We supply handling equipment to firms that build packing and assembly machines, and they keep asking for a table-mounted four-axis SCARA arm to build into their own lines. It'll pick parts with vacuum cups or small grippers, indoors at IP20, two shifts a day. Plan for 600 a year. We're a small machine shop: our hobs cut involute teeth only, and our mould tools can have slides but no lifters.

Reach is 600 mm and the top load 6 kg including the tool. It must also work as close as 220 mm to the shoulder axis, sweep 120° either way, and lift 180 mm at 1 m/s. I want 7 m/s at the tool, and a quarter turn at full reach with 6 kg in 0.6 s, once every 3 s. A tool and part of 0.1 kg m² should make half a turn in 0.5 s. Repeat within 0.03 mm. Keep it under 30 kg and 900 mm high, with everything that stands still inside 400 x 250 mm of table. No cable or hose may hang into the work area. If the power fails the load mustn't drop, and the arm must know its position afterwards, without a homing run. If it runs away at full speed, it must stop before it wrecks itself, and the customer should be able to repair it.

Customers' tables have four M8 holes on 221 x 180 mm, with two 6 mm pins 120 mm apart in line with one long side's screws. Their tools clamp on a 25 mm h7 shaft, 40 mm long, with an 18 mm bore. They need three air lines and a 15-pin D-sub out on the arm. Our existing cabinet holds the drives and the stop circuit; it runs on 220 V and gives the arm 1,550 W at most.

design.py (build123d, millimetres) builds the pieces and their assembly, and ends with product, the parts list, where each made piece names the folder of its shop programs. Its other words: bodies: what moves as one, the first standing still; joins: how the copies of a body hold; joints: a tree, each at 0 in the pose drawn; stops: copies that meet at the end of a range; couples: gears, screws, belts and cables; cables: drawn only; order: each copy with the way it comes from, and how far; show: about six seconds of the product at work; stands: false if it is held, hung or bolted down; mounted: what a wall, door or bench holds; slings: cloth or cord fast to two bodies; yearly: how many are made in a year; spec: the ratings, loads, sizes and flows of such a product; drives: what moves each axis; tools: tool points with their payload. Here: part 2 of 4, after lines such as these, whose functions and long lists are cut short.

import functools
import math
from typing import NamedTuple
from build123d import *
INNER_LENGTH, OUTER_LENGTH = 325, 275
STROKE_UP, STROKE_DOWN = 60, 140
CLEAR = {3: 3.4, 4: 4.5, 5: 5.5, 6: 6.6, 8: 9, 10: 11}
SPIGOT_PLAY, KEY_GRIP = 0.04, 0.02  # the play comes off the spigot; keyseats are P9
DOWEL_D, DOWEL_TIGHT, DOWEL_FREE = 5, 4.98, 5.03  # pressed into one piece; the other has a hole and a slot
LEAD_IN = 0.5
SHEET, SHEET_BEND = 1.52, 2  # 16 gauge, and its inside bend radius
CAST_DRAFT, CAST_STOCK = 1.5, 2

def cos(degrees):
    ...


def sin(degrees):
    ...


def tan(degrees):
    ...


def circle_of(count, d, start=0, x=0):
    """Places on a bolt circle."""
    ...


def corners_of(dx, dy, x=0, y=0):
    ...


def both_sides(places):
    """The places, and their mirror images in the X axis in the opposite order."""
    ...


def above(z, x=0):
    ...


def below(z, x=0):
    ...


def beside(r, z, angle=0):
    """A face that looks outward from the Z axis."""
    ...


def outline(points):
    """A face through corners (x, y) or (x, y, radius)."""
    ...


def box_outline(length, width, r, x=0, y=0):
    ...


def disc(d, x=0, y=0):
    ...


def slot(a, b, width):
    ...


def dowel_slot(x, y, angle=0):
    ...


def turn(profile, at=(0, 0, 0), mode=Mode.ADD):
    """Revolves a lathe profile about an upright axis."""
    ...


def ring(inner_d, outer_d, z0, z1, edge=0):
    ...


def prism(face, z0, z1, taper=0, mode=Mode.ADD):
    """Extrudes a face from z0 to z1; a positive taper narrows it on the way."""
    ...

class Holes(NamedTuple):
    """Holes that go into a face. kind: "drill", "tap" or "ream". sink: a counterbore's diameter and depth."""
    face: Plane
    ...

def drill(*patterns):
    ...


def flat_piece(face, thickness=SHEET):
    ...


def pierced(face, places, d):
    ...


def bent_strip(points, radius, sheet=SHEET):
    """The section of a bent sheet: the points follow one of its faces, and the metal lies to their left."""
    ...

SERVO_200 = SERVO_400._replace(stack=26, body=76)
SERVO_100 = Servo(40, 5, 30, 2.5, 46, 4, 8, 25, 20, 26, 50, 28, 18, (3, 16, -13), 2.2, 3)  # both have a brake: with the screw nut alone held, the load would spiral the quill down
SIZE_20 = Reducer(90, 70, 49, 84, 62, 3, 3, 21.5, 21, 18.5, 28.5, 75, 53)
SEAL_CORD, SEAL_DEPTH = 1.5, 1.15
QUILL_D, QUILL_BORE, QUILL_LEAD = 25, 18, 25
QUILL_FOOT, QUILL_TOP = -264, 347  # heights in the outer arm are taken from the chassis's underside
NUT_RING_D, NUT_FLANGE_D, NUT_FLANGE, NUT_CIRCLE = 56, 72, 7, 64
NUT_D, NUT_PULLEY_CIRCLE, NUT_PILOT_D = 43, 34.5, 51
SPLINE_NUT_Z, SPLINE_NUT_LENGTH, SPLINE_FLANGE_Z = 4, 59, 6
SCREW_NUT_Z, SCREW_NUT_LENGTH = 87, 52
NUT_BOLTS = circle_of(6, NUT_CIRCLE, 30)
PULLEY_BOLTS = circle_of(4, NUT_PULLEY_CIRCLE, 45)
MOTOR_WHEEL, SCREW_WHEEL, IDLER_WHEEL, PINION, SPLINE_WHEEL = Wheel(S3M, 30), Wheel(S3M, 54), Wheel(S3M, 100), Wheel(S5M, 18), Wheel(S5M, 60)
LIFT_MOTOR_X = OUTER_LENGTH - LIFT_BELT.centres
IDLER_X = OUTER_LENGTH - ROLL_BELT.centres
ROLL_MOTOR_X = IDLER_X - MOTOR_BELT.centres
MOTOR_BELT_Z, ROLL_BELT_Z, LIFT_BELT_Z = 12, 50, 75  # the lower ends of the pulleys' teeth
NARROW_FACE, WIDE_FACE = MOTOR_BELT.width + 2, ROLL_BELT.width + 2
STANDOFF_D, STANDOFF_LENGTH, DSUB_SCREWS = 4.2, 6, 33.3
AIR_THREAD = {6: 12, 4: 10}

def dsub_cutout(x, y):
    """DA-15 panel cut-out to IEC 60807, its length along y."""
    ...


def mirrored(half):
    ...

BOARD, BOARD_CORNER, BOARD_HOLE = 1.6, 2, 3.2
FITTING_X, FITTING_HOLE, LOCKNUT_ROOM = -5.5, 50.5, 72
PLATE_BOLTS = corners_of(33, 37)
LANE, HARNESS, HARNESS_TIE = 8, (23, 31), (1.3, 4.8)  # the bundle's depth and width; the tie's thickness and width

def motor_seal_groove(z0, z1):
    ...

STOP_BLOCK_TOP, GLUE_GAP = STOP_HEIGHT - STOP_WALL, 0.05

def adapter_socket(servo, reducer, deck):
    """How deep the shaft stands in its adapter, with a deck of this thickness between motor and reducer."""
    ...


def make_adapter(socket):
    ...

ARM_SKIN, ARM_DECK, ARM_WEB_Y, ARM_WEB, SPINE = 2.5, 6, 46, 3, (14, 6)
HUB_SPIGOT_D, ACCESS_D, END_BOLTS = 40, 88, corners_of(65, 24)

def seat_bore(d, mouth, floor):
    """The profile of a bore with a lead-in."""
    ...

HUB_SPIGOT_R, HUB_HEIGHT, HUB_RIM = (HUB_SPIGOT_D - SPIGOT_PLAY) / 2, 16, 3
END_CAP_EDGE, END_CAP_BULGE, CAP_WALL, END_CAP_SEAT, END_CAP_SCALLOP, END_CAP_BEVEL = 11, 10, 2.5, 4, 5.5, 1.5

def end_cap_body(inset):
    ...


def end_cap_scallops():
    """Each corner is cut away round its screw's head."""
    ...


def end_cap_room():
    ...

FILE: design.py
def make_end_cap():
    with BuildPart() as cap:
        add(end_cap_body(0))
        add(end_cap_room(), mode=Mode.SUBTRACT)
        add(end_cap_scallops(), mode=Mode.SUBTRACT)
    return cap.part


JOINT_CAP_D, JOINT_CAP_HEIGHT, JOINT_CAP_BEVEL = 131, 16, 7
FINGER_R, FINGER_CATCH, FINGER_WIDTH, FINGER_BARB, FINGER_RAMP = ACCESS_D / 2 - 0.1, 0.1 - ARM_DECK, 18, 0.5, 0.6


def joint_cap_section(inset):
    r, top = JOINT_CAP_D / 2 - inset, JOINT_CAP_HEIGHT - inset
    bevel = JOINT_CAP_BEVEL - 0.6 * inset
    return outline([(0, 0), (r, 0), (r - 0.3, top - bevel, 4 - inset), (r - bevel, top, 4 - inset), (0, top)])


def make_joint_cap():
    under, barb = JOINT_CAP_HEIGHT - CAP_WALL, ACCESS_D / 2 + FINGER_BARB
    section = [(barb + 0.15, under), (barb + 0.02, 0), (FINGER_R, 0), (FINGER_R, FINGER_CATCH), (barb, FINGER_CATCH - FINGER_RAMP), (barb - 0.02, FINGER_CATCH - FINGER_RAMP - 0.4),
               (FINGER_R - 0.4, FINGER_CATCH - 3.5), (FINGER_R - 1.15, FINGER_CATCH - 3.5), (FINGER_R - 1.4, under)]
    with BuildPart() as finger:  # snaps under the arm's deck, and its 45 degree ramp lets go to a pull
        turn(section)
        prism(box_outline(20, FINGER_WIDTH, 1, FINGER_R), under, FINGER_CATCH - 4, 1, Mode.INTERSECT)
    with BuildPart() as cap:
        revolve(Plane.XZ * joint_cap_section(0), Axis.Z)
        revolve(Plane.XZ * joint_cap_section(CAP_WALL), Axis.Z, mode=Mode.SUBTRACT)
        with PolarLocations(0, 4):
            add(finger.part)
    return cap.part

# ================================================================ outer arm: chassis
ELBOW_R, NOSE_R, FLANK_R = 82, 66, 2400
SEAM_Z, LIP_Z, LIP_STEP, CHASSIS_WALL, CHASSIS_FLOOR, KEEL_Z, KEEL_INSET = 52, 56, 2.9, 5, 5, 12, 8
ELBOW_SEAT_Z, ELBOW_DECK_Z, ELBOW_BOSS_D, ELBOW_POCKET_D = 29.5, 46, 106, 96
NUT_BOSS_D, NUT_BOSS_Z, RAIL_Z, IDLER_LUG_Z, CARRIER_Z = 82, 28, 34, 40, 89
CONDUIT_X, HOUSING_CIRCLE = 33, 101
BUFFER_X, BUFFER_Y, BUFFER_TURN = 204, 33, 25
BUFFER_PLACES = [Pos(BUFFER_X, side * BUFFER_Y) * Rot(0, 0, -side * BUFFER_TURN) for side in (-1, 1)]
BUFFER_FOOT, BUFFER_FOOT_CORNER, BUFFER_FOOT_SINK, BUFFER_BOLTS = 41, 6.5, 3, corners_of(14, 14)  # each stop's square foot lies in a pocket
BUFFER_POCKETS = [at * box_outline(BUFFER_FOOT + 0.1, BUFFER_FOOT + 0.1, BUFFER_FOOT_CORNER) for at in BUFFER_PLACES]
SLAB, SLAB_Z, IDLER_CLEARING, CLEARING_Z = box_outline(70, 150, 2, BUFFER_X + 1), 18, disc(100, IDLER_X + 2), 10.5  # the floor is thick over the stops, and milled down under the idler pulley
MOTOR_PLATE_BOLTS = corners_of(16, 40)
STAND_BOLTS = corners_of(32, 56, CONDUIT_X)
IDLER_BOLTS = both_sides([(0, 59)])
PILLAR_ENDS = [(204, 57), (240, 54)]
CARRIER_BOLTS, CARRIER_DOWELS = both_sides(PILLAR_ENDS), both_sides([(222, 55.5)])
HOUSING_BOLTS = circle_of(3, HOUSING_CIRCLE)


def at_quill(places):
    return [(OUTER_LENGTH + x, y) for x, y in places]


ELBOW_REDUCER_TAPS = Holes(below(ELBOW_SEAT_Z), SIZE_20.outer_bolts, 3, 9.5, "tap", True)
SPLINE_NUT_TAPS = Holes(below(SPLINE_FLANGE_Z + NUT_FLANGE), at_quill(NUT_BOLTS), 4, 10.5, "tap", True)
HOUSING_TAPS = Holes(below(0), at_quill(HOUSING_BOLTS), 4, 12, "tap")
BUFFER_TAPS = [Holes(Plane(at * below(BUFFER_FOOT_SINK).location), BUFFER_BOLTS, 5, 9, "tap", True) for at in BUFFER_PLACES]
ELBOW_MOTOR_TAPS = Holes(above(ELBOW_DECK_Z), SERVO_200.bolts, 5, 10.5, "tap", True)
STAND_TAPS = Holes(above(ELBOW_DECK_Z), STAND_BOLTS, 4, 10, "tap", True)
EARTH_TAP = Holes(above(ELBOW_DECK_Z), [(-62, 0)], 4, 10, "tap", True)
RAIL_TAPS = Holes(above(RAIL_Z), [(ROLL_MOTOR_X + x, y) for x, y in MOTOR_PLATE_BOLTS], 4, 9, "tap", True)
IDLER_TAPS = Holes(above(IDLER_LUG_Z), [(IDLER_X + x, y) for x, y in IDLER_BOLTS], 5, 10.5, "tap", True)
PILLAR_TAPS = Holes(above(CARRIER_Z), CARRIER_BOLTS, 5, 12.5, "tap", True)
PILLAR_DOWEL_HOLES = Holes(above(CARRIER_Z), CARRIER_DOWELS, DOWEL_TIGHT, 8, "ream", True)


def flank(inset, shift):
    """The centre of the long arc on the +y side, which touches the elbow's and the nose's circle."""
    a, b, span = FLANK_R - ELBOW_R, FLANK_R - NOSE_R, OUTER_LENGTH - shift
    along = (a * a - b * b + span * span) / (2 * span)
    return Vector(shift + along, -math.sqrt(a * a - along * along)), FLANK_R - inset


def plan(inset, z=0, shift=0):
    """The outer arm's outline, set in all round; shift moves its rear circle forward."""
    centre, radius = flank(inset, shift)
    rear, nose = ((centre + (Vector(x, 0) - centre).normalized() * radius) for x in (shift, OUTER_LENGTH))
    middle = centre + ((rear + nose) / 2 - centre).normalized() * radius
    flip = lambda p: Vector(p.X, -p.Y)
    arcs = [(flip(rear), flip(middle), flip(nose)), (flip(nose), (OUTER_LENGTH + NOSE_R - inset, 0), nose), (nose, middle, rear), (rear, (shift - ELBOW_R + inset, 0), flip(rear))]
    return Face(Wire([Edge.make_three_point_arc(*arc) for arc in arcs])).moved(Pos(0, 0, z))


def chassis_bosses():
    """What stands on the floor: each outline at its top, that height, and whether the top is machined."""
    bosses = [(disc(ELBOW_BOSS_D), ELBOW_DECK_Z, True), (disc(NUT_BOSS_D, OUTER_LENGTH), NUT_BOSS_Z, False), (SLAB, SLAB_Z, False), (slot((-50, 0), (-80, 0), 11), ELBOW_DECK_Z, True)]
    bosses += [(slot((OUTER_LENGTH + 0.8 * x, 0.8 * y), (OUTER_LENGTH + 1.2 * x, 1.2 * y), 12), HOUSING_TAPS.depth, False) for x, y in HOUSING_BOLTS]
    bosses += [(slot((x, y * (0.8 if x < CONDUIT_X else 1)), (x, 1.4 * y), 13), ELBOW_DECK_Z, True) for x, y in STAND_BOLTS]
    for side in (-1, 1):
        a, b = ((x, side * y) for x, y in PILLAR_ENDS)
        rail = [(ROLL_MOTOR_X + x, side * y) for x, y in MOTOR_PLATE_BOLTS[:2]]
        bosses += [(slot(a, b, 13), CARRIER_Z, True), (slot((a[0], a[1] + 8 * side), (b[0], b[1] + 8 * side), 13), SEAM_Z - 6, False), (slot(*rail, 12), RAIL_Z, True),
                   (slot((IDLER_X, side * IDLER_BOLTS[0][1]), (IDLER_X, side * 76), 16), IDLER_LUG_Z, True), (slot((40, side * 26), (BUFFER_X, side * 26), 4), CHASSIS_FLOOR + 4, False)]
    return bosses


CHASSIS_RIM = LIP_Z + CAST_STOCK


def chassis_inset(z):
    """How far the wall stands inside the outline: its draft, and the keel's bevel."""
    return (SEAM_Z - max(z, KEEL_Z)) * tan(1.1) + KEEL_INSET * max(KEEL_Z - z, 0) / KEEL_Z


@functools.cache
def chassis_casting():
    """The tray's outside as it leaves the sand, parted at its rim."""
    with BuildPart() as tray:
        loft([plan(chassis_inset(z), z) for z in (-CAST_STOCK, KEEL_Z, CHASSIS_RIM)], ruled=True)
        prism(disc(SIZE_20.outer_d - 4), -CAST_STOCK, ELBOW_SEAT_Z - CAST_STOCK, 3, Mode.SUBTRACT)
        prism(disc(NUT_FLANGE_D - 2, OUTER_LENGTH), -CAST_STOCK, SPLINE_FLANGE_Z + NUT_FLANGE - CAST_STOCK, 3, Mode.SUBTRACT)
    return tray.part


@functools.cache
def chassis_pillars():
    """The bosses that stand out over the rim."""
    with BuildPart() as pillars:
        for face, top, _ in chassis_bosses():
            if top > CHASSIS_RIM:
                prism(face, top + CAST_STOCK, CHASSIS_FLOOR - 1, -1.1)
    return pillars.part


@functools.cache
def chassis_room():
    """The hollow that the core leaves, up to the rim."""
    with BuildPart() as room:
        loft([plan(chassis_inset(CHASSIS_FLOOR) + CHASSIS_WALL + 1, CHASSIS_FLOOR), plan(chassis_inset(KEEL_Z + 2) + CHASSIS_WALL, KEEL_Z + 2), plan(CHASSIS_WALL - 0.3, CHASSIS_RIM)], ruled=True)
        for face, top, machined in chassis_bosses():
            if top < CHASSIS_RIM:
                prism(face, top + CAST_STOCK * machined, 0, -CAST_DRAFT, Mode.SUBTRACT)
    return room.part


def chassis_facings():
    """The flats that are milled on the bosses' tops: outline and height."""
    return [(Face(face.outer_wire().offset_2d(1)), top) for face, top, machined in chassis_bosses() if machined]


def make_chassis():
    with BuildPart() as chassis:
        add(chassis_casting())
        add(chassis_room(), mode=Mode.SUBTRACT)
        add(chassis_pillars())
        prism(plan(-5), -5, 0, mode=Mode.SUBTRACT)
        prism((plan(-5) - plan(CHASSIS_WALL + 1)).face(), LIP_Z, LIP_Z + 5, mode=Mode.SUBTRACT)
        prism((plan(-5) - plan(LIP_STEP)).face(), SEAM_Z, LIP_Z + 5, mode=Mode.SUBTRACT)
        for face, top in chassis_facings():
            prism((face & plan(CHASSIS_WALL + 1)).face(), top, top + 5, mode=Mode.SUBTRACT)
        turn(seat_bore(ELBOW_POCKET_D, 0, ELBOW_SEAT_Z - HUB_RIM), mode=Mode.SUBTRACT)
        turn(seat_bore(SIZE_20.outer_d, ELBOW_SEAT_Z - HUB_RIM, ELBOW_SEAT_Z), mode=Mode.SUBTRACT)
        turn(seat_bore(SERVO_200.pilot_d, ELBOW_DECK_Z, ELBOW_SEAT_Z - 1), mode=Mode.SUBTRACT)
        motor_seal_groove(ELBOW_DECK_Z - SEAL_DEPTH, ELBOW_DECK_Z)
        turn(seat_bore(NUT_FLANGE_D + 2, 0, SPLINE_FLANGE_Z + NUT_FLANGE), (OUTER_LENGTH, 0, 0), Mode.SUBTRACT)
        turn(seat_bore(NUT_RING_D, SPLINE_FLANGE_Z + NUT_FLANGE, NUT_BOSS_Z + 1), (OUTER_LENGTH, 0, 0), Mode.SUBTRACT)
        prism(IDLER_CLEARING, CLEARING_Z, SLAB_Z + 1, mode=Mode.SUBTRACT)
        for pocket in BUFFER_POCKETS:
            prism(pocket, 0, BUFFER_FOOT_SINK, mode=Mode.SUBTRACT)
        drill(ELBOW_REDUCER_TAPS, SPLINE_NUT_TAPS, HOUSING_TAPS, *BUFFER_TAPS, ELBOW_MOTOR_TAPS, STAND_TAPS, EARTH_TAP, RAIL_TAPS, IDLER_TAPS, PILLAR_TAPS, PILLAR_DOWEL_HOLES)
    return chassis.part


ELBOW_SOCKET = adapter_socket(SERVO_200, SIZE_20, ELBOW_DECK_Z - ELBOW_SEAT_Z)


def make_elbow_adapter():
    return make_adapter(ELBOW_SOCKET)


# An elbow stop is a peg of soft steel in a rubber boot, and meets the inner arm 2 degrees past the range. Its neck bends at 6 to 9 kN, and spends the 69 J of a full-speed run with 6 kg
# in 9 mm, half the way to where the nut housing would strike. A bent stop is changed from outside
BUFFER_CONE, BUFFER_WALL = (29, 24.5, 29), 1.5  # the boot's diameters and its length
FOOT_PROUD, NECK_D, NECK_ROUND, PEG_HEAD = 2, 13, 2, 4
COUNTERSUNK_HEAD = (11.2, 3.1)  # ISO 10642 M5


def buffer_radius(z, inset):
    """So far inside the boot's skin; z runs down from the chassis."""
    wide, narrow, length = BUFFER_CONE
    return (wide + (narrow - wide) * z / length) / 2 - inset


def buffer_profile(inset):
    tip = BUFFER_CONE[2] - inset
    return [(0, FOOT_PROUD), (buffer_radius(FOOT_PROUD, inset), FOOT_PROUD), (buffer_radius(tip, inset), tip, 0.6), (0, tip)]


NECK_END = BUFFER_CONE[2] - BUFFER_WALL - PEG_HEAD
PEG_HEAD_R = buffer_radius(NECK_END, BUFFER_WALL)
ELBOW_PEG = [(0, FOOT_PROUD), (PEG_HEAD_R, FOOT_PROUD), (PEG_HEAD_R, NECK_END), *buffer_profile(BUFFER_WALL)[2:]]
ELBOW_STOP_HOLES = Holes(above(FOOT_PROUD), BUFFER_BOLTS, CLEAR[5], FOOT_PROUD + BUFFER_FOOT_SINK)


def elbow_stop_foot():
    return box_outline(BUFFER_FOOT, BUFFER_FOOT, BUFFER_FOOT_CORNER)


def make_elbow_stop():
    neck = outline([(NECK_D / 2, FOOT_PROUD, NECK_ROUND), (NECK_D, FOOT_PROUD), (NECK_D, NECK_END), (NECK_D / 2, NECK_END, NECK_ROUND)])
    with BuildPart() as stop:
        prism(elbow_stop_foot(), -BUFFER_FOOT_SINK, FOOT_PROUD)
        turn(ELBOW_PEG)
        revolve(Plane.XZ * neck, Axis.Z, mode=Mode.SUBTRACT)
        drill(ELBOW_STOP_HOLES)
        for x, y in BUFFER_BOLTS:
            turn([(0, 0), (COUNTERSUNK_HEAD[0] / 2, 0), (0, -COUNTERSUNK_HEAD[0] / 2)], (x, y, FOOT_PROUD), Mode.SUBTRACT)
    return stop.part


def make_elbow_buffer():
    with BuildPart() as cap:
        turn(buffer_profile(0))
        turn(buffer_profile(BUFFER_WALL - GLUE_GAP), mode=Mode.SUBTRACT)
    return cap.part


# ---------------------------------------------------------------- cover
COVER_WALL, COVER_ROUND = 2.4, 6
# The side panel stands out more as it rises; its rear curve lies further forward than the wall's, by twice its height, and so runs out into the wall
PANEL_ZS, PANEL_HEIGHTS, PANEL_FADE = (72, 200), (3, 8), 2  # its foot stands out as far as a core without lifters allows, behind a steeper bevel
ROOF = [(-90, 220.5), (30, 217), (100, 212.5), (160, 207), (200, 200), (228, 191), (262, 173.5), (299, 148), (326, 123), (352, 95)]
SIDE_PANEL_FOOT = [(-54, 67, 3), (305, 67, 19), (209, 179, 70), (-36, 199, 3)]
SIDE_PANEL_TOP = [(-51, 70.5, 2), (292.5, 72, 13.5), (204, 170, 62), (-33, 189.5, 2)]
# The hollow behind it runs on down into the skirt, and is as deep as the core can draw
HOLLOW_FOOT = [(-54, 50, 3), (281, 50, 3), (280, 96, 19), *SIDE_PANEL_FOOT[2:]]
HOLLOW_TOP = [(-51, 51, 2), (275, 51, 2), (274, 93.5, 14), *SIDE_PANEL_TOP[2:]]
HOLLOW_Z, CORE_DRAFT = 57, 0.6
TOWER_R, TOWER_Z, TOWER_DRAFT, STOP_TUBE_D, TOWER_CAP_D = 36.5, 182.5, 6.4, 56, 68
TOWER_BLEND, SCOOP_FLARE = 4, 55  # the tower blends into the roof, which is scooped out behind its cap
# The conduit plate stands on the chassis and lies in a window, so the cover lifts over it and along the conduit while the harness stays plugged in
ARM_FITTING_Z, CONDUIT_PLATE, CONDUIT_SHEET, PLATE_GAP = 214, (86, 88), 2.66, 0.8
PLATE_TONGUE, COVER_BOLTS, COVER_STANDOFF = (-60, 26), [(-52, 18), (-52, -18)], (7.1, 5)  # under the roof: its end and half width
COVER_SEAT_Z, STAND_TOP_Z = ARM_FITTING_Z + COVER_WALL, ARM_FITTING_Z - CONDUIT_SHEET
# The port panel hangs on the stands under a window in the cover's well, so tubes, user cable and lamp stay behind too
PORT_Z, PORT_FLOOR_Z, PORT_X, PORT_WELL, PORT_WINDOW = 198.5, 201.5, 103, (43, 86), (38, 78)
BUTTON_Z, BUTTON_ANGLE, BUTTON_THREAD = 149, 217, 16


def panel_height(z):
    (foot, top), (low, high) = PANEL_ZS, PANEL_HEIGHTS
    return high - (high - low) * ((top - z) / (top - foot)) ** 2


def cover_lean(z, raised=False):
    """How far the wall, or the raised panel, has leant in at this height, and how far its rear has moved forward."""
    h, out = z - SEAM_Z, raised * panel_height(z)
    return 0.075 * h + 0.00025 * h * h - out, 13 * (h / 160) ** 3 + PANEL_FADE * out


def cover_half_width(x, z, wall):
    lean, shift = cover_lean(z)
    inset = lean + wall
    centre, radius = flank(inset, shift)
    rear, nose = ((centre + (Vector(v, 0) - centre).normalized() * radius).X for v in (shift, OUTER_LENGTH))
    if x < rear:
        return math.sqrt((ELBOW_R - inset) ** 2 - (x - shift) ** 2)
    return math.sqrt((NOSE_R - inset) ** 2 - (x - OUTER_LENGTH) ** 2) if x > nose else centre.Y + math.sqrt(radius ** 2 - (x - centre.X) ** 2)


@functools.cache
def cover_walls(wall, raised=False):
    leans = {z: cover_lean(z, raised) for z in range(SEAM_Z, 233, 45)}
    return Solid.make_loft([plan(inset + wall, z, shift).outer_wire() for z, (inset, shift) in leans.items()])


def side_panel(wall):
    """The raised panel on the -y flank, with its bevelled edge; with a wall, the hollow behind it."""
    def laid(corners, y_of):
        rim = outline(corners).outer_wire()
        edges = (Face(rim.offset_2d(-0.4 * wall)).outer_wire() if wall else rim).order_edges()
        first = min(range(len(edges)), key=lambda k: (edges[k].geom_type != GeomType.LINE, edges[k].center().Y))
        runs = [[e @ (k / 24) for k in range(25)] for e in edges[first:] + edges[:first]]
        return Wire([Edge.make_spline([Vector(p.X, y_of(p.X, p.Y), p.Y) for p in run], parameters=list(range(25))) for run in runs])
    foot, top = (HOLLOW_FOOT, HOLLOW_TOP) if wall else (SIDE_PANEL_FOOT, SIDE_PANEL_TOP)
    wires = [laid(foot, lambda x, z: -25), laid(foot, lambda x, z: -cover_half_width(x, z, wall + 0.4)),
             laid(top, lambda x, z: -cover_half_width(x, z, wall - panel_height(z) - 0.4)), laid(top, lambda x, z: -100)]
    with BuildPart() as panel:
        add(Solid.make_loft(wires, ruled=True))
        add(cover_walls(wall, True), mode=Mode.INTERSECT)
        if wall:
            loft([plan(cover_lean(HOLLOW_Z)[0] + wall + (z - HOLLOW_Z) * tan(CORE_DRAFT), z) for z in (SEAM_Z, ROOF[0][1])], ruled=True, mode=Mode.INTERSECT)
    return panel.part.solid()


@functools.cache
def cover_body(wall):
    """The cover as a solid; with a wall, the room inside it."""
    line = Edge.make_spline(ROOF)
    roof = Edge.make_spline([line @ (k / 24) + (line % (k / 24)).cross(Vector(0, 0, 1)) * wall for k in range(25)])
    start, end = roof @ 0, roof @ 1
    under_roof = Face(Wire([roof, *Wire.make_polygon([end, (end.X, 0), (start.X, 0), start], close=False).edges()]))
    top = TOWER_Z - wall
    with BuildPart() as body:
        add(cover_walls(wall))
        extrude(Plane.XZ.offset(-120) * under_roof, 240, dir=(0, -1, 0), mode=Mode.INTERSECT)
        fillet(body.faces().sort_by(Axis.Z)[-1].edges(), COVER_ROUND - wall)
        tower = [(TOWER_R - wall + (TOWER_Z - z) * tan(TOWER_DRAFT), z) for z in (100, 200)]
        turn([(0, 100), *tower, (0, 200)], (OUTER_LENGTH, 0, 0))
        fillet(body.faces().filter_by(GeomType.CONE)[0].edges().filter_by(GeomType.BSPLINE), TOWER_BLEND + wall)
        scoop = TOWER_R + 1 + wall * tan((90 - SCOOP_FLARE) / 2)
        turn([(0, top), (scoop, top), (scoop + 25 * tan(SCOOP_FLARE), top + 25), (0, top + 25)], (OUTER_LENGTH, 0, 0), Mode.SUBTRACT)
        for x, size, floor in ((CONDUIT_X + PLATE_TONGUE[0] + 15, (30, 2 * PLATE_TONGUE[1]), COVER_SEAT_Z), (PORT_X, PORT_WELL, PORT_FLOOR_Z)):
            prism(box_outline(size[0] + 1 + 2 * wall, size[1] + 1 + 2 * wall, 5 + wall, x), floor - wall, 230, -2, Mode.SUBTRACT)
        panel = side_panel(wall)
        add([panel, panel.mirror(Plane.XZ)])
    return body.part


def cover_openings():
    """Windows and holes that the cavity's steel forms."""
    with BuildPart() as openings:
        for face, z in ((disc(STOP_TUBE_D + 0.6, OUTER_LENGTH), TOWER_Z), (box_outline(*PORT_WINDOW, 4, PORT_X), PORT_FLOOR_Z),
                        *((disc(COVER_STANDOFF[0] + 0.9, CONDUIT_X + x, y), COVER_SEAT_Z) for x, y in COVER_BOLTS)):
            prism(face, z - COVER_WALL, z, -3)
        prism(box_outline(*(size + 2 * PLATE_GAP for size in CONDUIT_PLATE), 5 + PLATE_GAP, CONDUIT_X), STAND_TOP_Z - 1, ARM_FITTING_Z + 8, -2)
    return openings.part


def button_face():
    """Square to the cover's rear wall, where the brake release button sits."""
    def point(z):
        inset, shift = cover_lean(z)
        return Vector(shift + (ELBOW_R - inset) * cos(BUTTON_ANGLE), (ELBOW_R - inset) * sin(BUTTON_ANGLE), z)
    across = Vector(-sin(BUTTON_ANGLE), cos(BUTTON_ANGLE), 0)
    return Plane(point(BUTTON_Z), across, across.cross(point(BUTTON_Z + 1) - point(BUTTON_Z - 1)))


BUTTON_HOLE = Holes(button_face().offset(1), [(0, 0)], BUTTON_THREAD + 0.5, 6)


def make_cover():
    with BuildPart() as cover:
        add(cover_body(0))
        add(cover_body(COVER_WALL), mode=Mode.SUBTRACT)
        add(cover_openings(), mode=Mode.SUBTRACT)
        drill(BUTTON_HOLE)
    return cover.part


def conduit_plate_outline():
    (x, y), (end, half) = (size / 2 for size in CONDUIT_PLATE), PLATE_TONGUE
    face = outline(both_sides([(x, y, 5), (-x, y, 5), (-x, half, 1), (end, half, 5)]))
    return pierced(pierced(pierced(face, PLATE_BOLTS, CLEAR[4]), COVER_BOLTS, COVER_STANDOFF[0]), [(0, 0)], FITTING_HOLE)


def make_conduit_plate():
    return flat_piece(conduit_plate_outline(), CONDUIT_SHEET)


# Conduit stand: a Z of sheet on each side of the elbow motor, with a flange folded out along each edge
STAND_SHEET, STAND_WIDTH, STAND_Y, STAND_TOE, STAND_LIP = 2.66, 80, 47, 66, 30
STAND_FLANGE, STAND_FLANGE_Z = 10, (7, 154)  # its depth, and where it begins and ends
STAND_HEIGHT = STAND_TOP_Z - ELBOW_DECK_Z
STAND_WEB = Plane((0, STAND_Y + STAND_SHEET, 0), (-1, 0, 0), (0, 1, 0))  # its y is the height
BRAKE_BOARD, BRAKE_BOARD_Z, BRAKE_BOARD_BOLTS = (64, 42), 45, corners_of(28, 17)
BRAKE_BOARD_PLUGS = {"J3 brake": -19, "J4 brake": -10, "supply": 0.5, "lamp": 10, "button": 19}  # along its upper edge; only the two brakes' plugs fit each other's sockets
SOCKET_PEG = slot((-0.4, -2.7), (0.4, -2.7), 2)  # for the peg of a JST XA socket, from the edge
STAND_WINDOWS = [box_outline(44, 44, 8, y=45), box_outline(56, 38, 8, y=98)]
CLINCH_D = 5.4
STAND_TOE_HOLES = Holes(above(STAND_SHEET), [(x - CONDUIT_X, y) for x, y in STAND_BOLTS[:2]], CLEAR[4], STAND_SHEET)
BRIDGE_Z, BRIDGE_HEIGHT, BRIDGE_BOLT_X, BRIDGE_END = 178, 27, 25, 32
BRIDGE_BOLTS = corners_of(BRIDGE_BOLT_X, 6.5, y=BRIDGE_Z - ELBOW_DECK_Z)  # both stands are the same piece, and each uses its forward pair
EDGE_TRIM, TRIM_WALL, TRIM_DEPTH = 40, 1.5, 5  # on the edges that cables can touch: length, wall, and how far it reaches down the sheet
BRIDGE_X, BRIDGE_Y = -HARNESS[0] / 2 - TRIM_WALL, STAND_Y - 2 * SHEET  # its inner faces
BRIDGE_WEB = Plane((BRIDGE_X - SHEET, 0, BRIDGE_Z), (0, 0, -1), (1, 0, 0))
BRIDGE_SLOTS = [box_outline(7, 3.2, 1, y=side * (HARNESS[1] / 2 + 1)) for side in (-1, 1)]


def bridge_holes(y, d):
    """On each side, into a face at this distance from the middle; heights are the outer arm's."""
    faces = {side: Plane((BRIDGE_BOLT_X, side * y, ELBOW_DECK_Z), (-side, 0, 0), (0, side, 0)) for side in (1, -1)}
    return [Holes(face, [(0, z) for x, z in BRIDGE_BOLTS if x > 0], d, SHEET) for face in faces.values()]


BRIDGE_NUT_HOLES = bridge_holes(BRIDGE_Y + SHEET, CLINCH_D)


def make_conduit_stand():
    t, edge = STAND_SHEET, STAND_WIDTH / 2 + SHEET_BEND + STAND_SHEET
    with BuildPart() as stand:
        section = bent_strip([(STAND_LIP, STAND_HEIGHT - t), (STAND_Y, STAND_HEIGHT - t), (STAND_Y, 0), (STAND_TOE, 0)], SHEET_BEND, t)
        extrude(Plane.YZ * section, STAND_WIDTH / 2, both=True)
        prism(bent_strip([(-edge, STAND_Y + STAND_FLANGE), (-edge, STAND_Y), (edge, STAND_Y), (edge, STAND_Y + STAND_FLANGE)], SHEET_BEND, t), *STAND_FLANGE_Z)
        prism(disc(LOCKNUT_ROOM), STAND_HEIGHT - 5, STAND_HEIGHT, mode=Mode.SUBTRACT)
        for window in STAND_WINDOWS:
            extrude(STAND_WEB * window, -t, mode=Mode.SUBTRACT)
        drill(Holes(above(STAND_HEIGHT), PLATE_BOLTS[:2], CLINCH_D, t), STAND_TOE_HOLES,
              Holes(STAND_WEB, [(x, BRAKE_BOARD_Z + z) for x, z in BRAKE_BOARD_BOLTS], STANDOFF_D, t), Holes(STAND_WEB, BRIDGE_BOLTS, CLEAR[4], t))
    return stand.part


def make_tie_bridge():
    """A U of sheet that braces the two stands; the harness is tied to its web."""
    section = bent_strip([(BRIDGE_END, -BRIDGE_Y), (BRIDGE_X, -BRIDGE_Y), (BRIDGE_X, BRIDGE_Y), (BRIDGE_END, BRIDGE_Y)], SHEET_BEND)
    with BuildPart() as bridge:
        extrude(above(BRIDGE_Z) * section, BRIDGE_HEIGHT / 2, both=True)
        for face in BRIDGE_SLOTS:
            extrude(BRIDGE_WEB * face, SHEET, mode=Mode.SUBTRACT)
        drill(*BRIDGE_NUT_HOLES)
    return bridge.part


# Port panel: a U of sheet, whose legs reach back between the stands and the bridge; it is drawn about the conduit's axis
ARM_AIR_PORTS, ARM_DSUB, LAMP, LAMP_THREAD = [(-8, -20, 6), (-8, 0, 6), (-8, 20, 4)], (9.5, 14), (9.5, -14), 10
PORT_FACE, PORT_LENGTH = above(PORT_Z, PORT_X - CONDUIT_X), 45
PORT_BEND_Z = PORT_Z - SHEET - SHEET_BEND


def port_openings():
    return [*(disc(AIR_THREAD[d] + 0.2, x, y) for x, y, d in ARM_AIR_PORTS), *dsub_cutout(*ARM_DSUB), disc(LAMP_THREAD + 0.2, *LAMP)]


def port_leg_outline():
    """Seen from the side, below the bend."""
    rear, front = (PORT_FACE.origin.X + side * PORT_LENGTH / 2 for side in (-1, 1))
    low, high, tail = BRIDGE_Z - BRIDGE_HEIGHT / 2, BRIDGE_Z + BRIDGE_HEIGHT / 2, BRIDGE_BOLT_X - 7
    return outline([(front, PORT_BEND_Z), (rear, PORT_BEND_Z), (rear, high, 1), (tail, high, 3), (tail, low, 3), (rear, low, 8), (front, high - 4, 8)])


def make_port_panel():
    y, under = STAND_Y - SHEET, PORT_Z - SHEET
    section = bent_strip([(-y, PORT_BEND_Z - 1), (-y, under), (y, under), (y, PORT_BEND_Z - 1)], SHEET_BEND)
    with BuildPart() as panel:
        extrude(Plane.YZ.offset(PORT_FACE.origin.X) * section, PORT_LENGTH / 2, both=True)
        for side in (-1, 1):
            extrude(Plane.XZ.offset(side * (y + SHEET / 2)) * port_leg_outline(), SHEET / 2, both=True)
        for face in port_openings():
            extrude(PORT_FACE * face, -SHEET, mode=Mode.SUBTRACT)
        drill(*bridge_holes(STAND_Y, CLEAR[4]))
    return panel.part


def make_brake_board():
    pegs = [Pos(BRAKE_BOARD_PLUGS[brake], BRAKE_BOARD[1] / 2) * SOCKET_PEG for brake in ("J3 brake", "J4 brake")]
    return flat_piece((pierced(box_outline(*BRAKE_BOARD, BOARD_CORNER), BRAKE_BOARD_BOLTS, BOARD_HOLE) - pegs).face(), BOARD)


# ================================================================ lift and roll drives
CARRIER, PRONG, PRONG_STEP_X = 14, 8, 182
CARRIER_OUTLINE = both_sides([(OUTER_LENGTH + 40, 23, 36), (246.5, 60, 6), (197, 64, 6), (178, 47, 12), (LIFT_MOTOR_X - 24, 47, 5), (LIFT_MOTOR_X - 24, 33, 5), (176, 33, 9)])
CARRIER_WINDOW = box_outline(40, 76, 9, 212)
CARRIER_HOLES = Holes(above(CARRIER), CARRIER_BOLTS, CLEAR[5], CARRIER)
CARRIER_DOWEL_HOLE = Holes(above(CARRIER), CARRIER_DOWELS[:1], DOWEL_FREE, CARRIER, "ream")
CARRIER_DOWEL_SLOT = dowel_slot(*CARRIER_DOWELS[1], 90)
CARRIER_NUT_TAPS = Holes(above(CARRIER), at_quill(NUT_BOLTS), 4, CARRIER, "tap")
PRONG_TAPS = Holes(above(PRONG), [(LIFT_MOTOR_X + x, y) for x, y in MOTOR_PLATE_BOLTS], 4, PRONG, "tap")


def make_carrier():
    with BuildPart() as carrier:
        prism(outline(CARRIER_OUTLINE), 0, CARRIER)
        prism(box_outline(200, 200, 1, PRONG_STEP_X - 100), PRONG, CARRIER, mode=Mode.SUBTRACT)
        for face in (CARRIER_WINDOW, CARRIER_DOWEL_SLOT):
            prism(face, 0, CARRIER, mode=Mode.SUBTRACT)
        turn(seat_bore(NUT_RING_D, CARRIER, 0), (OUTER_LENGTH, 0, 0), Mode.SUBTRACT)
        drill(CARRIER_HOLES, CARRIER_DOWEL_HOLE, CARRIER_NUT_TAPS, PRONG_TAPS)
    return carrier.part


MOTOR_PLATE, BELT_TAKE_UP = 4.76, 2.5
MOTOR_PLATE_TAPS = Holes(above(MOTOR_PLATE), circle_of(4, SERVO_100.bolt_circle, 45), 4, MOTOR_PLATE, "tap")

def motor_plate_outline():
    slots = [slot((x - BELT_TAKE_UP, y), (x + BELT_TAKE_UP, y), 4.8) for x, y in MOTOR_PLATE_BOLTS]
    return (box_outline(52, 95, 5) - [*slots, *(box_outline(14, 14, 4, 0, y) for y in (-30, 30))]).face()


def make_motor_plate():
    with BuildPart() as plate:
        prism(motor_plate_outline(), 0, MOTOR_PLATE)
        turn(seat_bore(SERVO_100.pilot_d, MOTOR_PLATE, 0), mode=Mode.SUBTRACT)
        drill(MOTOR_PLATE_TAPS)
    return plate.part


# Two 6003 bearings in one bore, the lower one inside the large pulley. The upper one rests on a DIN 472 circlip; a wave washer under a second circlip presses the lower one away from it
BEARING_BORE, BEARING_D, BEARING_WIDTH, BEARING_ZS = 17, 35, 10, (17, 36)
IDLER_FOOT_Z, IDLER_TOP_Z, IDLER_BOSS_D = 17.5, 48, 43
CIRCLIP, CIRCLIP_GROOVE, WAVE_GAP = 1.5, (37, 1.6), 2  # the groove's diameter and width
CIRCLIP_ZS = (BEARING_ZS[0] + BEARING_WIDTH + WAVE_GAP + CIRCLIP - CIRCLIP_GROOVE[1], BEARING_ZS[1] - CIRCLIP)  # the grooves' lower flanks
IDLER_OUTLINE = both_sides([(24, 12, 30), (10, 66, 4), (-10, 66, 4), (-24, 12, 30)])
IDLER_SLOTS = [slot((x - BELT_TAKE_UP, y), (x + BELT_TAKE_UP, y), CLEAR[5]) for x, y in IDLER_BOLTS]


def make_idler_housing():
    with BuildPart() as housing:
        prism(outline(IDLER_OUTLINE), IDLER_LUG_Z, IDLER_TOP_Z)
        prism(disc(IDLER_BOSS_D), IDLER_FOOT_Z, IDLER_LUG_Z)
        turn(seat_bore(BEARING_D, IDLER_FOOT_Z, IDLER_LUG_Z), mode=Mode.SUBTRACT)
        turn(seat_bore(BEARING_D, IDLER_TOP_Z, IDLER_LUG_Z), mode=Mode.SUBTRACT)
        for z in CIRCLIP_ZS:
            prism(disc(CIRCLIP_GROOVE[0]), z, z + CIRCLIP_GROOVE[1], mode=Mode.SUBTRACT)
        for face in IDLER_SLOTS:
            prism(face, IDLER_FOOT_Z, IDLER_TOP_Z, mode=Mode.SUBTRACT)
    return housing.part


def groove_path(wheel):
    """A belt groove on the X axis, from rim to rim: edge, flank and root, the floor, and back. Each is a start, the middle of an arc or None, and an end."""
    t, flank = wheel.tooth, Vector(wheel.pitch_r, -wheel.tooth.width / 2)
    toward = lambda centre, point, radius: centre + (point - centre).normalized() * radius

    def rounding(from_axis, from_flank):
        along = (from_axis ** 2 + flank.length ** 2 - from_flank ** 2) / (2 * flank.length)
        return flank.normalized() * along + Vector(-flank.Y, flank.X).normalized() * math.sqrt(from_axis ** 2 - along ** 2)

    floor = wheel.tip_r - t.groove_depth
    edge, root = rounding(wheel.tip_r - t.edge_r, t.groove_r + t.edge_r), rounding(floor + t.root_r, t.groove_r - t.root_r)
    ends = [edge.normalized() * wheel.tip_r, toward(flank, edge, t.groove_r), toward(flank, root, t.groove_r), root.normalized() * floor]
    side = [(a, toward(centre, (a + b) / 2, (a - centre).length), b) for centre, a, b in zip((edge, flank, root), ends, ends[1:])]
    other = [tuple(Vector(p.X, -p.Y) for p in arc[::-1]) for arc in side[::-1]]
    return [*side, (ends[-1], None, other[0][0]), *other]


def cut_teeth(wheel, z0, z1):
    """A tooth stands on the X axis."""
    path = groove_path(wheel)
    a, b, out = path[-1][2], path[0][0], 1 + 1 / wheel.tip_r
    edges = [Edge.make_line(p, q) if middle is None else Edge.make_three_point_arc(p, middle, q) for p, middle, q in path]
    groove = Face(Wire([*edges, *Wire.make_polygon([a, a * out, b * out, b], close=False).edges()]))
    extrude([Pos(0, 0, z0) * Rot(0, 0, 360 * (k + 0.5) / wheel.teeth) * groove for k in range(wheel.teeth)], z1 - z0, dir=(0, 0, 1), mode=Mode.SUBTRACT)


# The small pulleys are catalogue parts, with swaged flanges and a keyed, stepped bore
GUIDE_SEAT_D, GUIDE_SEAT, GUIDE_D, GUIDE = 22, 2.4, 33, 1.5
# A motor's pulley rests on a washer that is screwed to the shaft's end; a set screw over the key takes up its play
PULLEY_HUB_D, PULLEY_TOP, WASHER_RECESS_D = 20, 21, 13
PULLEY_FLOOR = RAIL_Z + MOTOR_PLATE - SERVO_100.shaft - MOTOR_BELT_Z
PULLEY_KEYWAY = (SERVO_100.key[0], 5.4)  # DIN 6885: width, and depth from the axis
PULLEY_SET_TAP = Holes(beside(PULLEY_HUB_D / 2, 17.5), [(0, 0)], 4, 5.5, "tap")


def keyway(width, reach, z0, z1):
    prism(outline(corners_of(reach / 2, width / 2, reach / 2)), z0, z1, mode=Mode.SUBTRACT)


def flanged_wheel(wheel, face, bore, floor):
    """Its teeth run from 0 to face; floor: where the washer lies in the bore's lower step."""
    seat, flange = GUIDE_SEAT_D / 2, GUIDE_D / 2
    lower = [(seat, -GUIDE_SEAT, 0.3), (seat, -GUIDE), (flange, -GUIDE), (flange, 0, 0.5), (wheel.tip_r, 0)]
    upper = [(r, face - z, *edge) for r, z, *edge in reversed(lower)]
    turn([*lower, *upper, (bore / 2, face + GUIDE_SEAT), (bore / 2, floor), (WASHER_RECESS_D / 2, floor), (WASHER_RECESS_D / 2, -GUIDE_SEAT)])
    cut_teeth(wheel, 0, face)


def make_motor_pulley():
    with BuildPart() as pulley:
        flanged_wheel(MOTOR_WHEEL, NARROW_FACE, SERVO_100.shaft_d, PULLEY_FLOOR)
        turn([(SERVO_100.shaft_d / 2, NARROW_FACE), (PULLEY_HUB_D / 2, NARROW_FACE), (PULLEY_HUB_D / 2, PULLEY_TOP, LEAD_IN), (SERVO_100.shaft_d / 2, PULLEY_TOP, LEAD_IN)])
        keyway(*PULLEY_KEYWAY, PULLEY_FLOOR, PULLEY_TOP)
        drill(PULLEY_SET_TAP)
    return pulley.part


# The idler shaft has the large pulley on its lower end and the pinion on its upper one; each is keyed, and drawn against a shoulder by a screw and washer
IDLER_END_D, IDLER_KEY, IDLER_KEY_FLOOR, IDLER_KEYWAY = 10, (3, 12), 3.2, (3, 6.4)  # DIN 6885
IDLER_WASHER_Z, IDLER_HUB_Z, IDLER_SHOULDER_R, PINION_WASHER_Z, END_GAP = MOTOR_BELT_Z + 3.5, 30.5, 10.5, 66, 0.4
JOURNAL_R, JOURNAL_TOP, PINION_TOP, PULLEY_SEAT_R = (BEARING_BORE + 0.01) / 2, BEARING_ZS[1] + BEARING_WIDTH, ROLL_BELT_Z + WIDE_FACE, (IDLER_END_D - 0.02) / 2
IDLER_ENDS, PINION_SEAT_Z = (IDLER_WASHER_Z + END_GAP, PINION_WASHER_Z - END_GAP), ROLL_BELT_Z - GUIDE_SEAT
IDLER_SHAFT = [(0, IDLER_ENDS[0]), (PULLEY_SEAT_R, IDLER_ENDS[0], 0.3), (PULLEY_SEAT_R, IDLER_HUB_Z), (JOURNAL_R, IDLER_HUB_Z, LEAD_IN), (JOURNAL_R, JOURNAL_TOP), (IDLER_SHOULDER_R, JOURNAL_TOP),
               (IDLER_SHOULDER_R, PINION_SEAT_Z), (PULLEY_SEAT_R, PINION_SEAT_Z), (PULLEY_SEAT_R, IDLER_ENDS[1], 0.3), (0, IDLER_ENDS[1])]
IDLER_END_TAPS = [Holes(face, [(0, 0)], 4, 10, "tap", True) for face in (below(IDLER_ENDS[0]), above(IDLER_ENDS[1]))]
IDLER_KEY_SEATS = [beside(IDLER_KEY_FLOOR, z) for z in (23, 57.5)]


def key_outline(width, length):
    return slot((0, (width - length) / 2), (0, (length - width) / 2), width)


def idler_keyseats():
    return [seat * key_outline(IDLER_KEY[0] - KEY_GRIP, IDLER_KEY[1]) for seat in IDLER_KEY_SEATS]


def make_idler_shaft():
    with BuildPart() as shaft:
        turn(IDLER_SHAFT)
        extrude(idler_keyseats(), IDLER_KEY[0], mode=Mode.SUBTRACT)
        drill(*IDLER_END_TAPS)
    return shaft.part


def make_pinion():
    floor, top = PINION_TOP - PINION_WASHER_Z, WIDE_FACE + GUIDE_SEAT
    with BuildPart() as pinion:
        flanged_wheel(PINION, WIDE_FACE, IDLER_END_D, floor)
        turn(seat_bore(IDLER_END_D, top, floor), mode=Mode.SUBTRACT)
        keyway(*IDLER_KEYWAY, -GUIDE_SEAT, top)
    return pinion.part


RIM_R, IDLER_PULLEY_TOP, IDLER_WEB_Z = 41, MOTOR_BELT_Z + NARROW_FACE, 16
IDLER_PULLEY = [(IDLER_END_D / 2, IDLER_WASHER_Z), (WASHER_RECESS_D / 2, IDLER_WASHER_Z), (WASHER_RECESS_D / 2, MOTOR_BELT_Z), (IDLER_WHEEL.tip_r, MOTOR_BELT_Z), (IDLER_WHEEL.tip_r, IDLER_PULLEY_TOP), (JOURNAL_R, IDLER_PULLEY_TOP),
                (JOURNAL_R, IDLER_HUB_Z, LEAD_IN), (IDLER_END_D / 2, IDLER_HUB_Z, LEAD_IN)]
IDLER_PULLEY_DISH = [(JOURNAL_R, BEARING_ZS[0]), (IDLER_SHOULDER_R, BEARING_ZS[0]), (IDLER_SHOULDER_R, IDLER_WEB_Z), (RIM_R, IDLER_WEB_Z), (RIM_R, IDLER_PULLEY_TOP), (JOURNAL_R, IDLER_PULLEY_TOP)]
IDLER_PULLEY_HOLES = [Holes(above(IDLER_WEB_Z), circle_of(4, 54, start), d, IDLER_WEB_Z - MOTOR_BELT_Z) for start, d in ((45, 20), (0, CLEAR[6]))]  # to lighten it, and to hold it by


def make_idler_pulley():
    with BuildPart() as pulley:
        turn(IDLER_PULLEY)
        turn(IDLER_PULLEY_DISH, mode=Mode.SUBTRACT)
        cut_teeth(IDLER_WHEEL, MOTOR_BELT_Z, IDLER_PULLEY_TOP)
        keyway(*IDLER_KEYWAY, MOTOR_BELT_Z, IDLER_HUB_Z)
        drill(*IDLER_PULLEY_HOLES)
    return pulley.part


QUILL_CLEAR_R, SPLINE_SEAT = 13.5, SPLINE_NUT_Z + SPLINE_NUT_LENGTH - ROLL_BELT_Z
SPLINE_PULLEY = [(QUILL_CLEAR_R, SPLINE_SEAT), (NUT_D / 2, SPLINE_SEAT), (NUT_D / 2, SPLINE_SEAT - 3, LEAD_IN), (RIM_R, SPLINE_SEAT - 3), (RIM_R, 0, LEAD_IN), (SPLINE_WHEEL.tip_r, 0), (SPLINE_WHEEL.tip_r, WIDE_FACE), (QUILL_CLEAR_R, WIDE_FACE)]
SPLINE_PULLEY_HOLES = [Holes(above(WIDE_FACE), PULLEY_BOLTS, CLEAR[4], WIDE_FACE - SPLINE_SEAT), Holes(above(WIDE_FACE), circle_of(8, 63, 22.5), 14, WIDE_FACE - SPLINE_SEAT + 3)]


def make_spline_pulley():
    with BuildPart() as pulley:
        turn(SPLINE_PULLEY)
        cut_teeth(SPLINE_WHEEL, 0, WIDE_FACE)
        drill(*SPLINE_PULLEY_HOLES)
    return pulley.part


SCREW_SEAT, SCREW_FACE = SCREW_NUT_Z - LIFT_BELT_Z, 14
SCREW_PULLEY = [(QUILL_CLEAR_R, 6), (NUT_D / 2, 6), (NUT_D / 2, 0), (SCREW_WHEEL.tip_r, 0), (SCREW_WHEEL.tip_r, SCREW_FACE), (NUT_D / 2, SCREW_FACE, LEAD_IN), (NUT_D / 2, SCREW_SEAT), (QUILL_CLEAR_R, SCREW_SEAT)]
SCREW_PULLEY_HOLES = Holes(below(6), PULLEY_BOLTS, CLEAR[4], SCREW_SEAT - 6)


def make_screw_pulley():
    with BuildPart() as pulley:
        turn(SCREW_PULLEY)
        cut_teeth(SCREW_WHEEL, 0, SCREW_FACE)
        drill(SCREW_PULLEY_HOLES)
    return pulley.part


# The stop tube takes the top collar's blow down to the carrier. The buffer stands in its well, which the collar can enter: a fall of 6 kg over the whole stroke squeezes it by 6 of the 10 mm there are
STOP_TUBE_Z = CARRIER_Z + CARRIER + NUT_FLANGE
QUILL_BUFFER, QUILL_BUFFER_HEIGHT, BUFFER_SINK = (28, 40), 12, 2
BUFFER_SEAT_R, COLLAR_WAY_D = QUILL_BUFFER[1] / 2 + 0.1, 51  # both buffers are glued into shallow seats
CAP_PITCH, CAP_THREAD, CAP_RELIEF = 1.5, 6.5, (57, 3)  # M56 x 1.5: the thread's length in the cap; its relief's diameter and width
TUBE_HEIGHT, TUBE_FLANGE, TUBE_HEAD = TOWER_Z + CAP_THREAD + CAP_RELIEF[1] - STOP_TUBE_Z, 4, 8
TUBE_SEAT = TUBE_HEIGHT - QUILL_BUFFER_HEIGHT
STOP_TUBE = [(NUT_PILOT_D / 2, 0, LEAD_IN), (NUT_FLANGE_D / 2, 0, LEAD_IN), (NUT_FLANGE_D / 2, TUBE_FLANGE, LEAD_IN), (STOP_TUBE_D / 2, TUBE_FLANGE), (STOP_TUBE_D / 2, TUBE_HEIGHT, 1),
             (COLLAR_WAY_D / 2, TUBE_HEIGHT, 0.3), (COLLAR_WAY_D / 2, TUBE_SEAT + BUFFER_SINK), (BUFFER_SEAT_R, TUBE_SEAT + BUFFER_SINK, 0.3), (BUFFER_SEAT_R, TUBE_SEAT), (QUILL_BUFFER[0] / 2, TUBE_SEAT),
             (QUILL_BUFFER[0] / 2, TUBE_SEAT - TUBE_HEAD), (NUT_PILOT_D / 2, TUBE_SEAT - TUBE_HEAD)]
STOP_TUBE_HOLES = Holes(below(0), NUT_BOLTS, CLEAR[4], TUBE_FLANGE)


def make_stop_tube():
    with BuildPart() as tube:
        turn(STOP_TUBE)
        drill(STOP_TUBE_HOLES)
    return tube.part


# ================================================================ what shows on the quill
# The cap is a ring nut that seats on the stop tube's rim and holds the cover's nose. It passes over the top collar, as the cover does, so the quill's stop stays whole when they come off
TOWER_CAP_HEIGHT, CAP_SEAT = 14.5, CAP_THREAD + CAP_RELIEF[1]


def tower_cap_profile(bore):
    return [(bore / 2, 0, LEAD_IN + (STOP_TUBE_D - bore) / 2), (TOWER_CAP_D / 2, 0, LEAD_IN), (TOWER_CAP_D / 2, TOWER_CAP_HEIGHT, 1), (COLLAR_WAY_D / 2, TOWER_CAP_HEIGHT, LEAD_IN), (COLLAR_WAY_D / 2, CAP_SEAT), (bore / 2, CAP_SEAT)]


def make_tower_cap():
    with BuildPart() as cap:
        turn(tower_cap_profile(STOP_TUBE_D))
        turn(ring(0, CAP_RELIEF[0], CAP_THREAD, CAP_SEAT), mode=Mode.SUBTRACT)
    return cap.part


def make_quill_buffer():
    return flat_piece(pierced(disc(QUILL_BUFFER[1]), [(0, 0)], QUILL_BUFFER[0]), QUILL_BUFFER_HEIGHT)


HOUSING_STEPS, HOUSING_MOUTH_D, HOUSING_SEAT = [(114, 41), (91.5, 69)], 46.5, 3


def housing_body(wall):
    (wide, step), (narrow, foot) = HOUSING_STEPS
    lean = tan(1)
    with BuildPart() as body:
        revolve(Plane.XZ * outline([(0, 0), (wide / 2 - wall, 0), (wide / 2 - wall - step * lean, wall - step, 1), (narrow / 2 - wall, wall - step, 0.5 + wall / 2),
                                    (narrow / 2 - wall - (foot - step) * lean, wall - foot, 1), (0, wall - foot)]), Axis.Z)
        for x, y in HOUSING_BOLTS if wall else []:
            prism(slot((x, y), (1.2 * x, 1.2 * y), 11.6), 0, -step, -0.6, Mode.SUBTRACT)
    return body.part


def housing_openings():
    step, foot = HOUSING_STEPS[0][1], HOUSING_STEPS[1][1]
    with BuildPart() as openings:
        prism(disc(HOUSING_MOUTH_D), CAP_WALL - foot, -foot, -3)
        for x, y in HOUSING_BOLTS:
            turn([(0, 0), (CLEAR[4] / 2, 0), (CLEAR[4] / 2 + 0.05, -HOUSING_SEAT), (3.7, -HOUSING_SEAT), (4.1, -step), (0, -step)], (x, y, 0))
    return openings.part


def make_nut_housing():
    with BuildPart() as housing:
        add(housing_body(0))
        add(housing_body(CAP_WALL), mode=Mode.SUBTRACT)
        add(housing_openings(), mode=Mode.SUBTRACT)
    return housing.part


class Collar(NamedTuple):
    """A slit stop collar; its clamp screw crosses the slit beside the quill."""
    d: float
    height: float
    screw_x: float
    recess: float
    slit: float = 1.5
    seat_y: float = 6

    @property
    def profile(self):
        return [(QUILL_D / 2, 0, LEAD_IN), (self.d / 2, 0, 0.8), (self.d / 2, self.height, 0.8), (RING_RECESS_D / 2, self.height, LEAD_IN), (RING_RECESS_D / 2, self.grip), (QUILL_D / 2, self.grip)]

    @property
    def grip(self):
        return self.height - self.recess

    @property
    def face(self):
        return Plane((self.screw_x, -self.d / 2, self.grip / 2), (1, 0, 0), (0, -1, 0))

    @property
    def holes(self):
        return [Holes(self.face, [(0, 0)], CLEAR[4], self.d / 2, sink=(7.5, self.d / 2 - self.seat_y)), Holes(self.face.offset(-self.d / 2), [(0, 0)], 4, 8, "tap", True)]


# A circlip DIN 471 25 x 1.2 in the quill backs each collar, in a recess
RING_RECESS_D, RING_RECESS, QUILL_RING, QUILL_RING_GROOVE = 35, 4, 1.2, (23.9, 1.3)
TOP_COLLAR, LOWER_COLLAR, LOWER_COLLAR_Z = Collar(50, 14, 18, RING_RECESS), Collar(60, 21.5, 20, RING_RECESS), -222.5
QUILL_RINGS = [(QUILL_TOP - RING_RECESS, 1), (LOWER_COLLAR_Z + RING_RECESS, -1)]  # each recess's floor, and the side of it on which the circlip lies


def make_collar(c):
    with BuildPart() as collar:
        turn(c.profile)
        drill(*c.holes)
        prism(outline(corners_of(c.d / 2, c.slit / 2, c.d / 2)), 0, c.height, mode=Mode.SUBTRACT)
    return collar.part


def make_top_collar():
    return make_collar(TOP_COLLAR)


def make_lower_collar():
    return make_collar(LOWER_COLLAR)


# The sleeve catches grease from the quill, and carries the bellows and the upper end stop's buffer, which is the quill buffer's twin:
# the 10 J of a full-speed rise with 6 kg squeeze it by 6 of the 10 mm that it stands out, and the 4.5 kN go through sleeve and collar into the circlip
SLEEVE_Z, SLEEVE_D, SLEEVE_STEM_D, SLEEVE_STEM, SLEEVE_CUP_D = LOWER_COLLAR_Z + LOWER_COLLAR.height, 44, 38, 74, 31
SLEEVE_LENGTH = SPLINE_NUT_Z - STROKE_UP - 1 - (QUILL_BUFFER_HEIGHT - BUFFER_SINK) - SLEEVE_Z
SLEEVE = [(QUILL_D / 2 + 0.05, 0, LEAD_IN), (SLEEVE_STEM_D / 2, 0, 1), (SLEEVE_STEM_D / 2, SLEEVE_STEM), (SLEEVE_D / 2, SLEEVE_STEM, 0.3), (SLEEVE_D / 2, SLEEVE_LENGTH, 1), (BUFFER_SEAT_R, SLEEVE_LENGTH, 0.3),
          (BUFFER_SEAT_R, SLEEVE_LENGTH - BUFFER_SINK), (SLEEVE_CUP_D / 2, SLEEVE_LENGTH - BUFFER_SINK), (SLEEVE_CUP_D / 2, SLEEVE_STEM + 4), (QUILL_D / 2 + 0.05, SLEEVE_STEM + 4, LEAD_IN)]
SLEEVE_TAPS = [Holes(beside(SLEEVE_STEM_D / 2, 3.5, angle), [(0, 0)], 3, 7.5, "tap") for angle in (-90, 0)]


def make_sleeve():
    with BuildPart() as sleeve:
        turn(SLEEVE)
        drill(*SLEEVE_TAPS)
    return sleeve.part


BELLOWS_FOOT, BELLOWS_GRIP = 6, 0.5
BELLOWS_OUTSIDE = [(26, 0), (26, 13), (42, 23), (26.5, 32), (42, 43), (22.3, 54.5), (22.3, SLEEVE_STEM - BELLOWS_FOOT)]


def bellows_sections():
    """The outside and the room inside, each from the axis; both cuffs are a little tight on the sleeve."""
    cuff, top = SLEEVE_STEM_D / 2 - BELLOWS_GRIP, BELLOWS_OUTSIDE[-1][1]
    outside = [(*p, 0.8) if 0 < k < len(BELLOWS_OUTSIDE) - 1 else p for k, p in enumerate(BELLOWS_OUTSIDE)]
    inside = [(cuff, 0), (cuff, 3), (23.5, 4.5), (23.5, 13.8), (38.2, 23, 0.5), (22.7, 32, 1), (38.2, 43, 0.5), (cuff, 54.3), (cuff, top)]
    return [outline([(0, 0), *side, (0, top)]) for side in (outside, inside)]


def make_bellows():
    outside, inside = bellows_sections()
    with BuildPart() as bellows:
        revolve(Plane.XZ * outside, Axis.Z)
        revolve(Plane.XZ * inside, Axis.Z, mode=Mode.SUBTRACT)
    return bellows.part


# ================================================================ bought parts
CAP_HEAD = {3: (5.5, 2.5), 4: (7, 3), 5: (8.5, 4), 6: (10, 5), 10: (16, 8)}  # ISO 4762: head and key
BUTTON_HEAD = {4: (7.6, 2.2, 2.5)}  # ISO 7380: head, height and key


def hexagon(across_flats):
    return outline(circle_of(6, across_flats / cos(30)))


def turned_part(*profiles):
    with BuildPart() as part:
        for profile in profiles:
            turn(profile)
    return part.part


@functools.cache
def cap_screw(d, length):
    head, key = CAP_HEAD[d]
    with BuildPart() as screw:
        turn([(0, -length), (d / 2, -length, 0.1 * d), (d / 2, 0), (head / 2, 0), (head / 2, d, 0.08 * d), (0, d)])
        prism(hexagon(key), 0.45 * d, d, mode=Mode.SUBTRACT)
    return screw.part


@functools.cache
def button_screw(d, length):
    head, height, key = BUTTON_HEAD[d]
    with BuildPart() as screw:
        turn([(0, -length), (d / 2, -length, 0.1 * d), (d / 2, 0), (head / 2, 0), (head / 2, 0.15 * height), (0.43 * head, 0.5 * height), (0.22 * head, height), (0, height)])
        prism(hexagon(key), 0.3 * height, height, mode=Mode.SUBTRACT)
    return screw.part


def countersunk_screw(d, length, head, height, key):
    """ISO 10642; z = 0 is the top of its head."""
    with BuildPart() as screw:
        turn([(0, -length), (d / 2, -length, 0.1 * d), (d / 2, -height), (head / 2, 0), (0, 0)])
        prism(hexagon(key), -0.6 * height, 0, mode=Mode.SUBTRACT)
    return screw.part


@functools.cache
def set_screw(d, length):
    with BuildPart() as screw:
        turn([(0, -length), (d / 2, -length, 0.12 * d), (d / 2, 0), (0, 0)])
        prism(hexagon(d / 2), -0.6 * d, 0, mode=Mode.SUBTRACT)
    return screw.part


@functools.cache
def hex_nut(d, across_flats, height):
    with BuildPart() as nut:
        prism(hexagon(across_flats), 0, height)
        turn(ring(d, across_flats * 1.13, 0, height, 0.12 * height), mode=Mode.INTERSECT)
    return nut.part


def o_ring(bore):
    with BuildPart() as seal:
        Torus((bore + SEAL_CORD) / 2, SEAL_CORD / 2)
    return seal.part


def parallel_key(width, length):
    return flat_piece(key_outline(width, length), width)


def bearing_inner_ring():
    return turned_part([(BEARING_BORE / 2, 0, 0.3), (11.4, 0), (11.4, BEARING_WIDTH), (BEARING_BORE / 2, BEARING_WIDTH, 0.3)])


def bearing_outer_ring():
    return turned_part([(11.45, 0.3), (14.8, 0.3), (14.8, 0), (BEARING_D / 2, 0, 0.3), (BEARING_D / 2, BEARING_WIDTH, 0.3), (14.8, BEARING_WIDTH), (14.8, BEARING_WIDTH - 0.3), (11.45, BEARING_WIDTH - 0.3)])


def circlip(inner_d, outer_d, thickness):
    return flat_piece((pierced(disc(outer_d), [(0, 0)], inner_d) - box_outline(10, 5, 0.5, (inner_d + outer_d) / 4)).face(), thickness)


def wave_washer():
    """Three waves, 3.5 high when free; drawn 0.2 into the bearing that it presses."""
    strip, rise = 0.4, (WAVE_GAP + 0.2 - 0.4) / 2
    rims = [Edge.make_spline([(r * cos(a), r * sin(a), rise * (1 + cos(3 * a)) - 0.2) for a in range(0, 360, 15)], periodic=True) for r in (15, BEARING_D / 2 - 0.3)]
    with BuildPart() as washer:
        extrude(Face.make_surface_from_curves(*rims), strip, dir=(0, 0, 1))
    return washer.part


def edge_trim(sheet):
    """A U along y that grips a sheet's edge; the edge is at z = 0, and the sheet below it."""
    jaw = sheet / 2 - 0.1
    with BuildPart() as trim:
        extrude(Plane.XZ * mirrored([(jaw, 0), (jaw, -TRIM_DEPTH), (sheet / 2 + TRIM_WALL, -TRIM_DEPTH, 0.6), (sheet / 2 + TRIM_WALL, TRIM_WALL, 2)]), EDGE_TRIM / 2, both=True)
    return trim.part


LUG, TOOTH_WASHER = 0.8, 0.5


def ring_terminal():
    with BuildPart() as lug:
        prism(pierced((disc(8) + box_outline(12, 5, 1, 6)).face(), [(0, 0)], 4.3), 0, LUG)
        prism(box_outline(8, 5, 1, 12), 0, 4.5)
    return lug.part


EARTH_BAR, EARTH_WAYS = (56, 8), [5 * k - 17.5 for k in range(8)]  # its length and its square section; each way takes one conductor, under a screw of its own
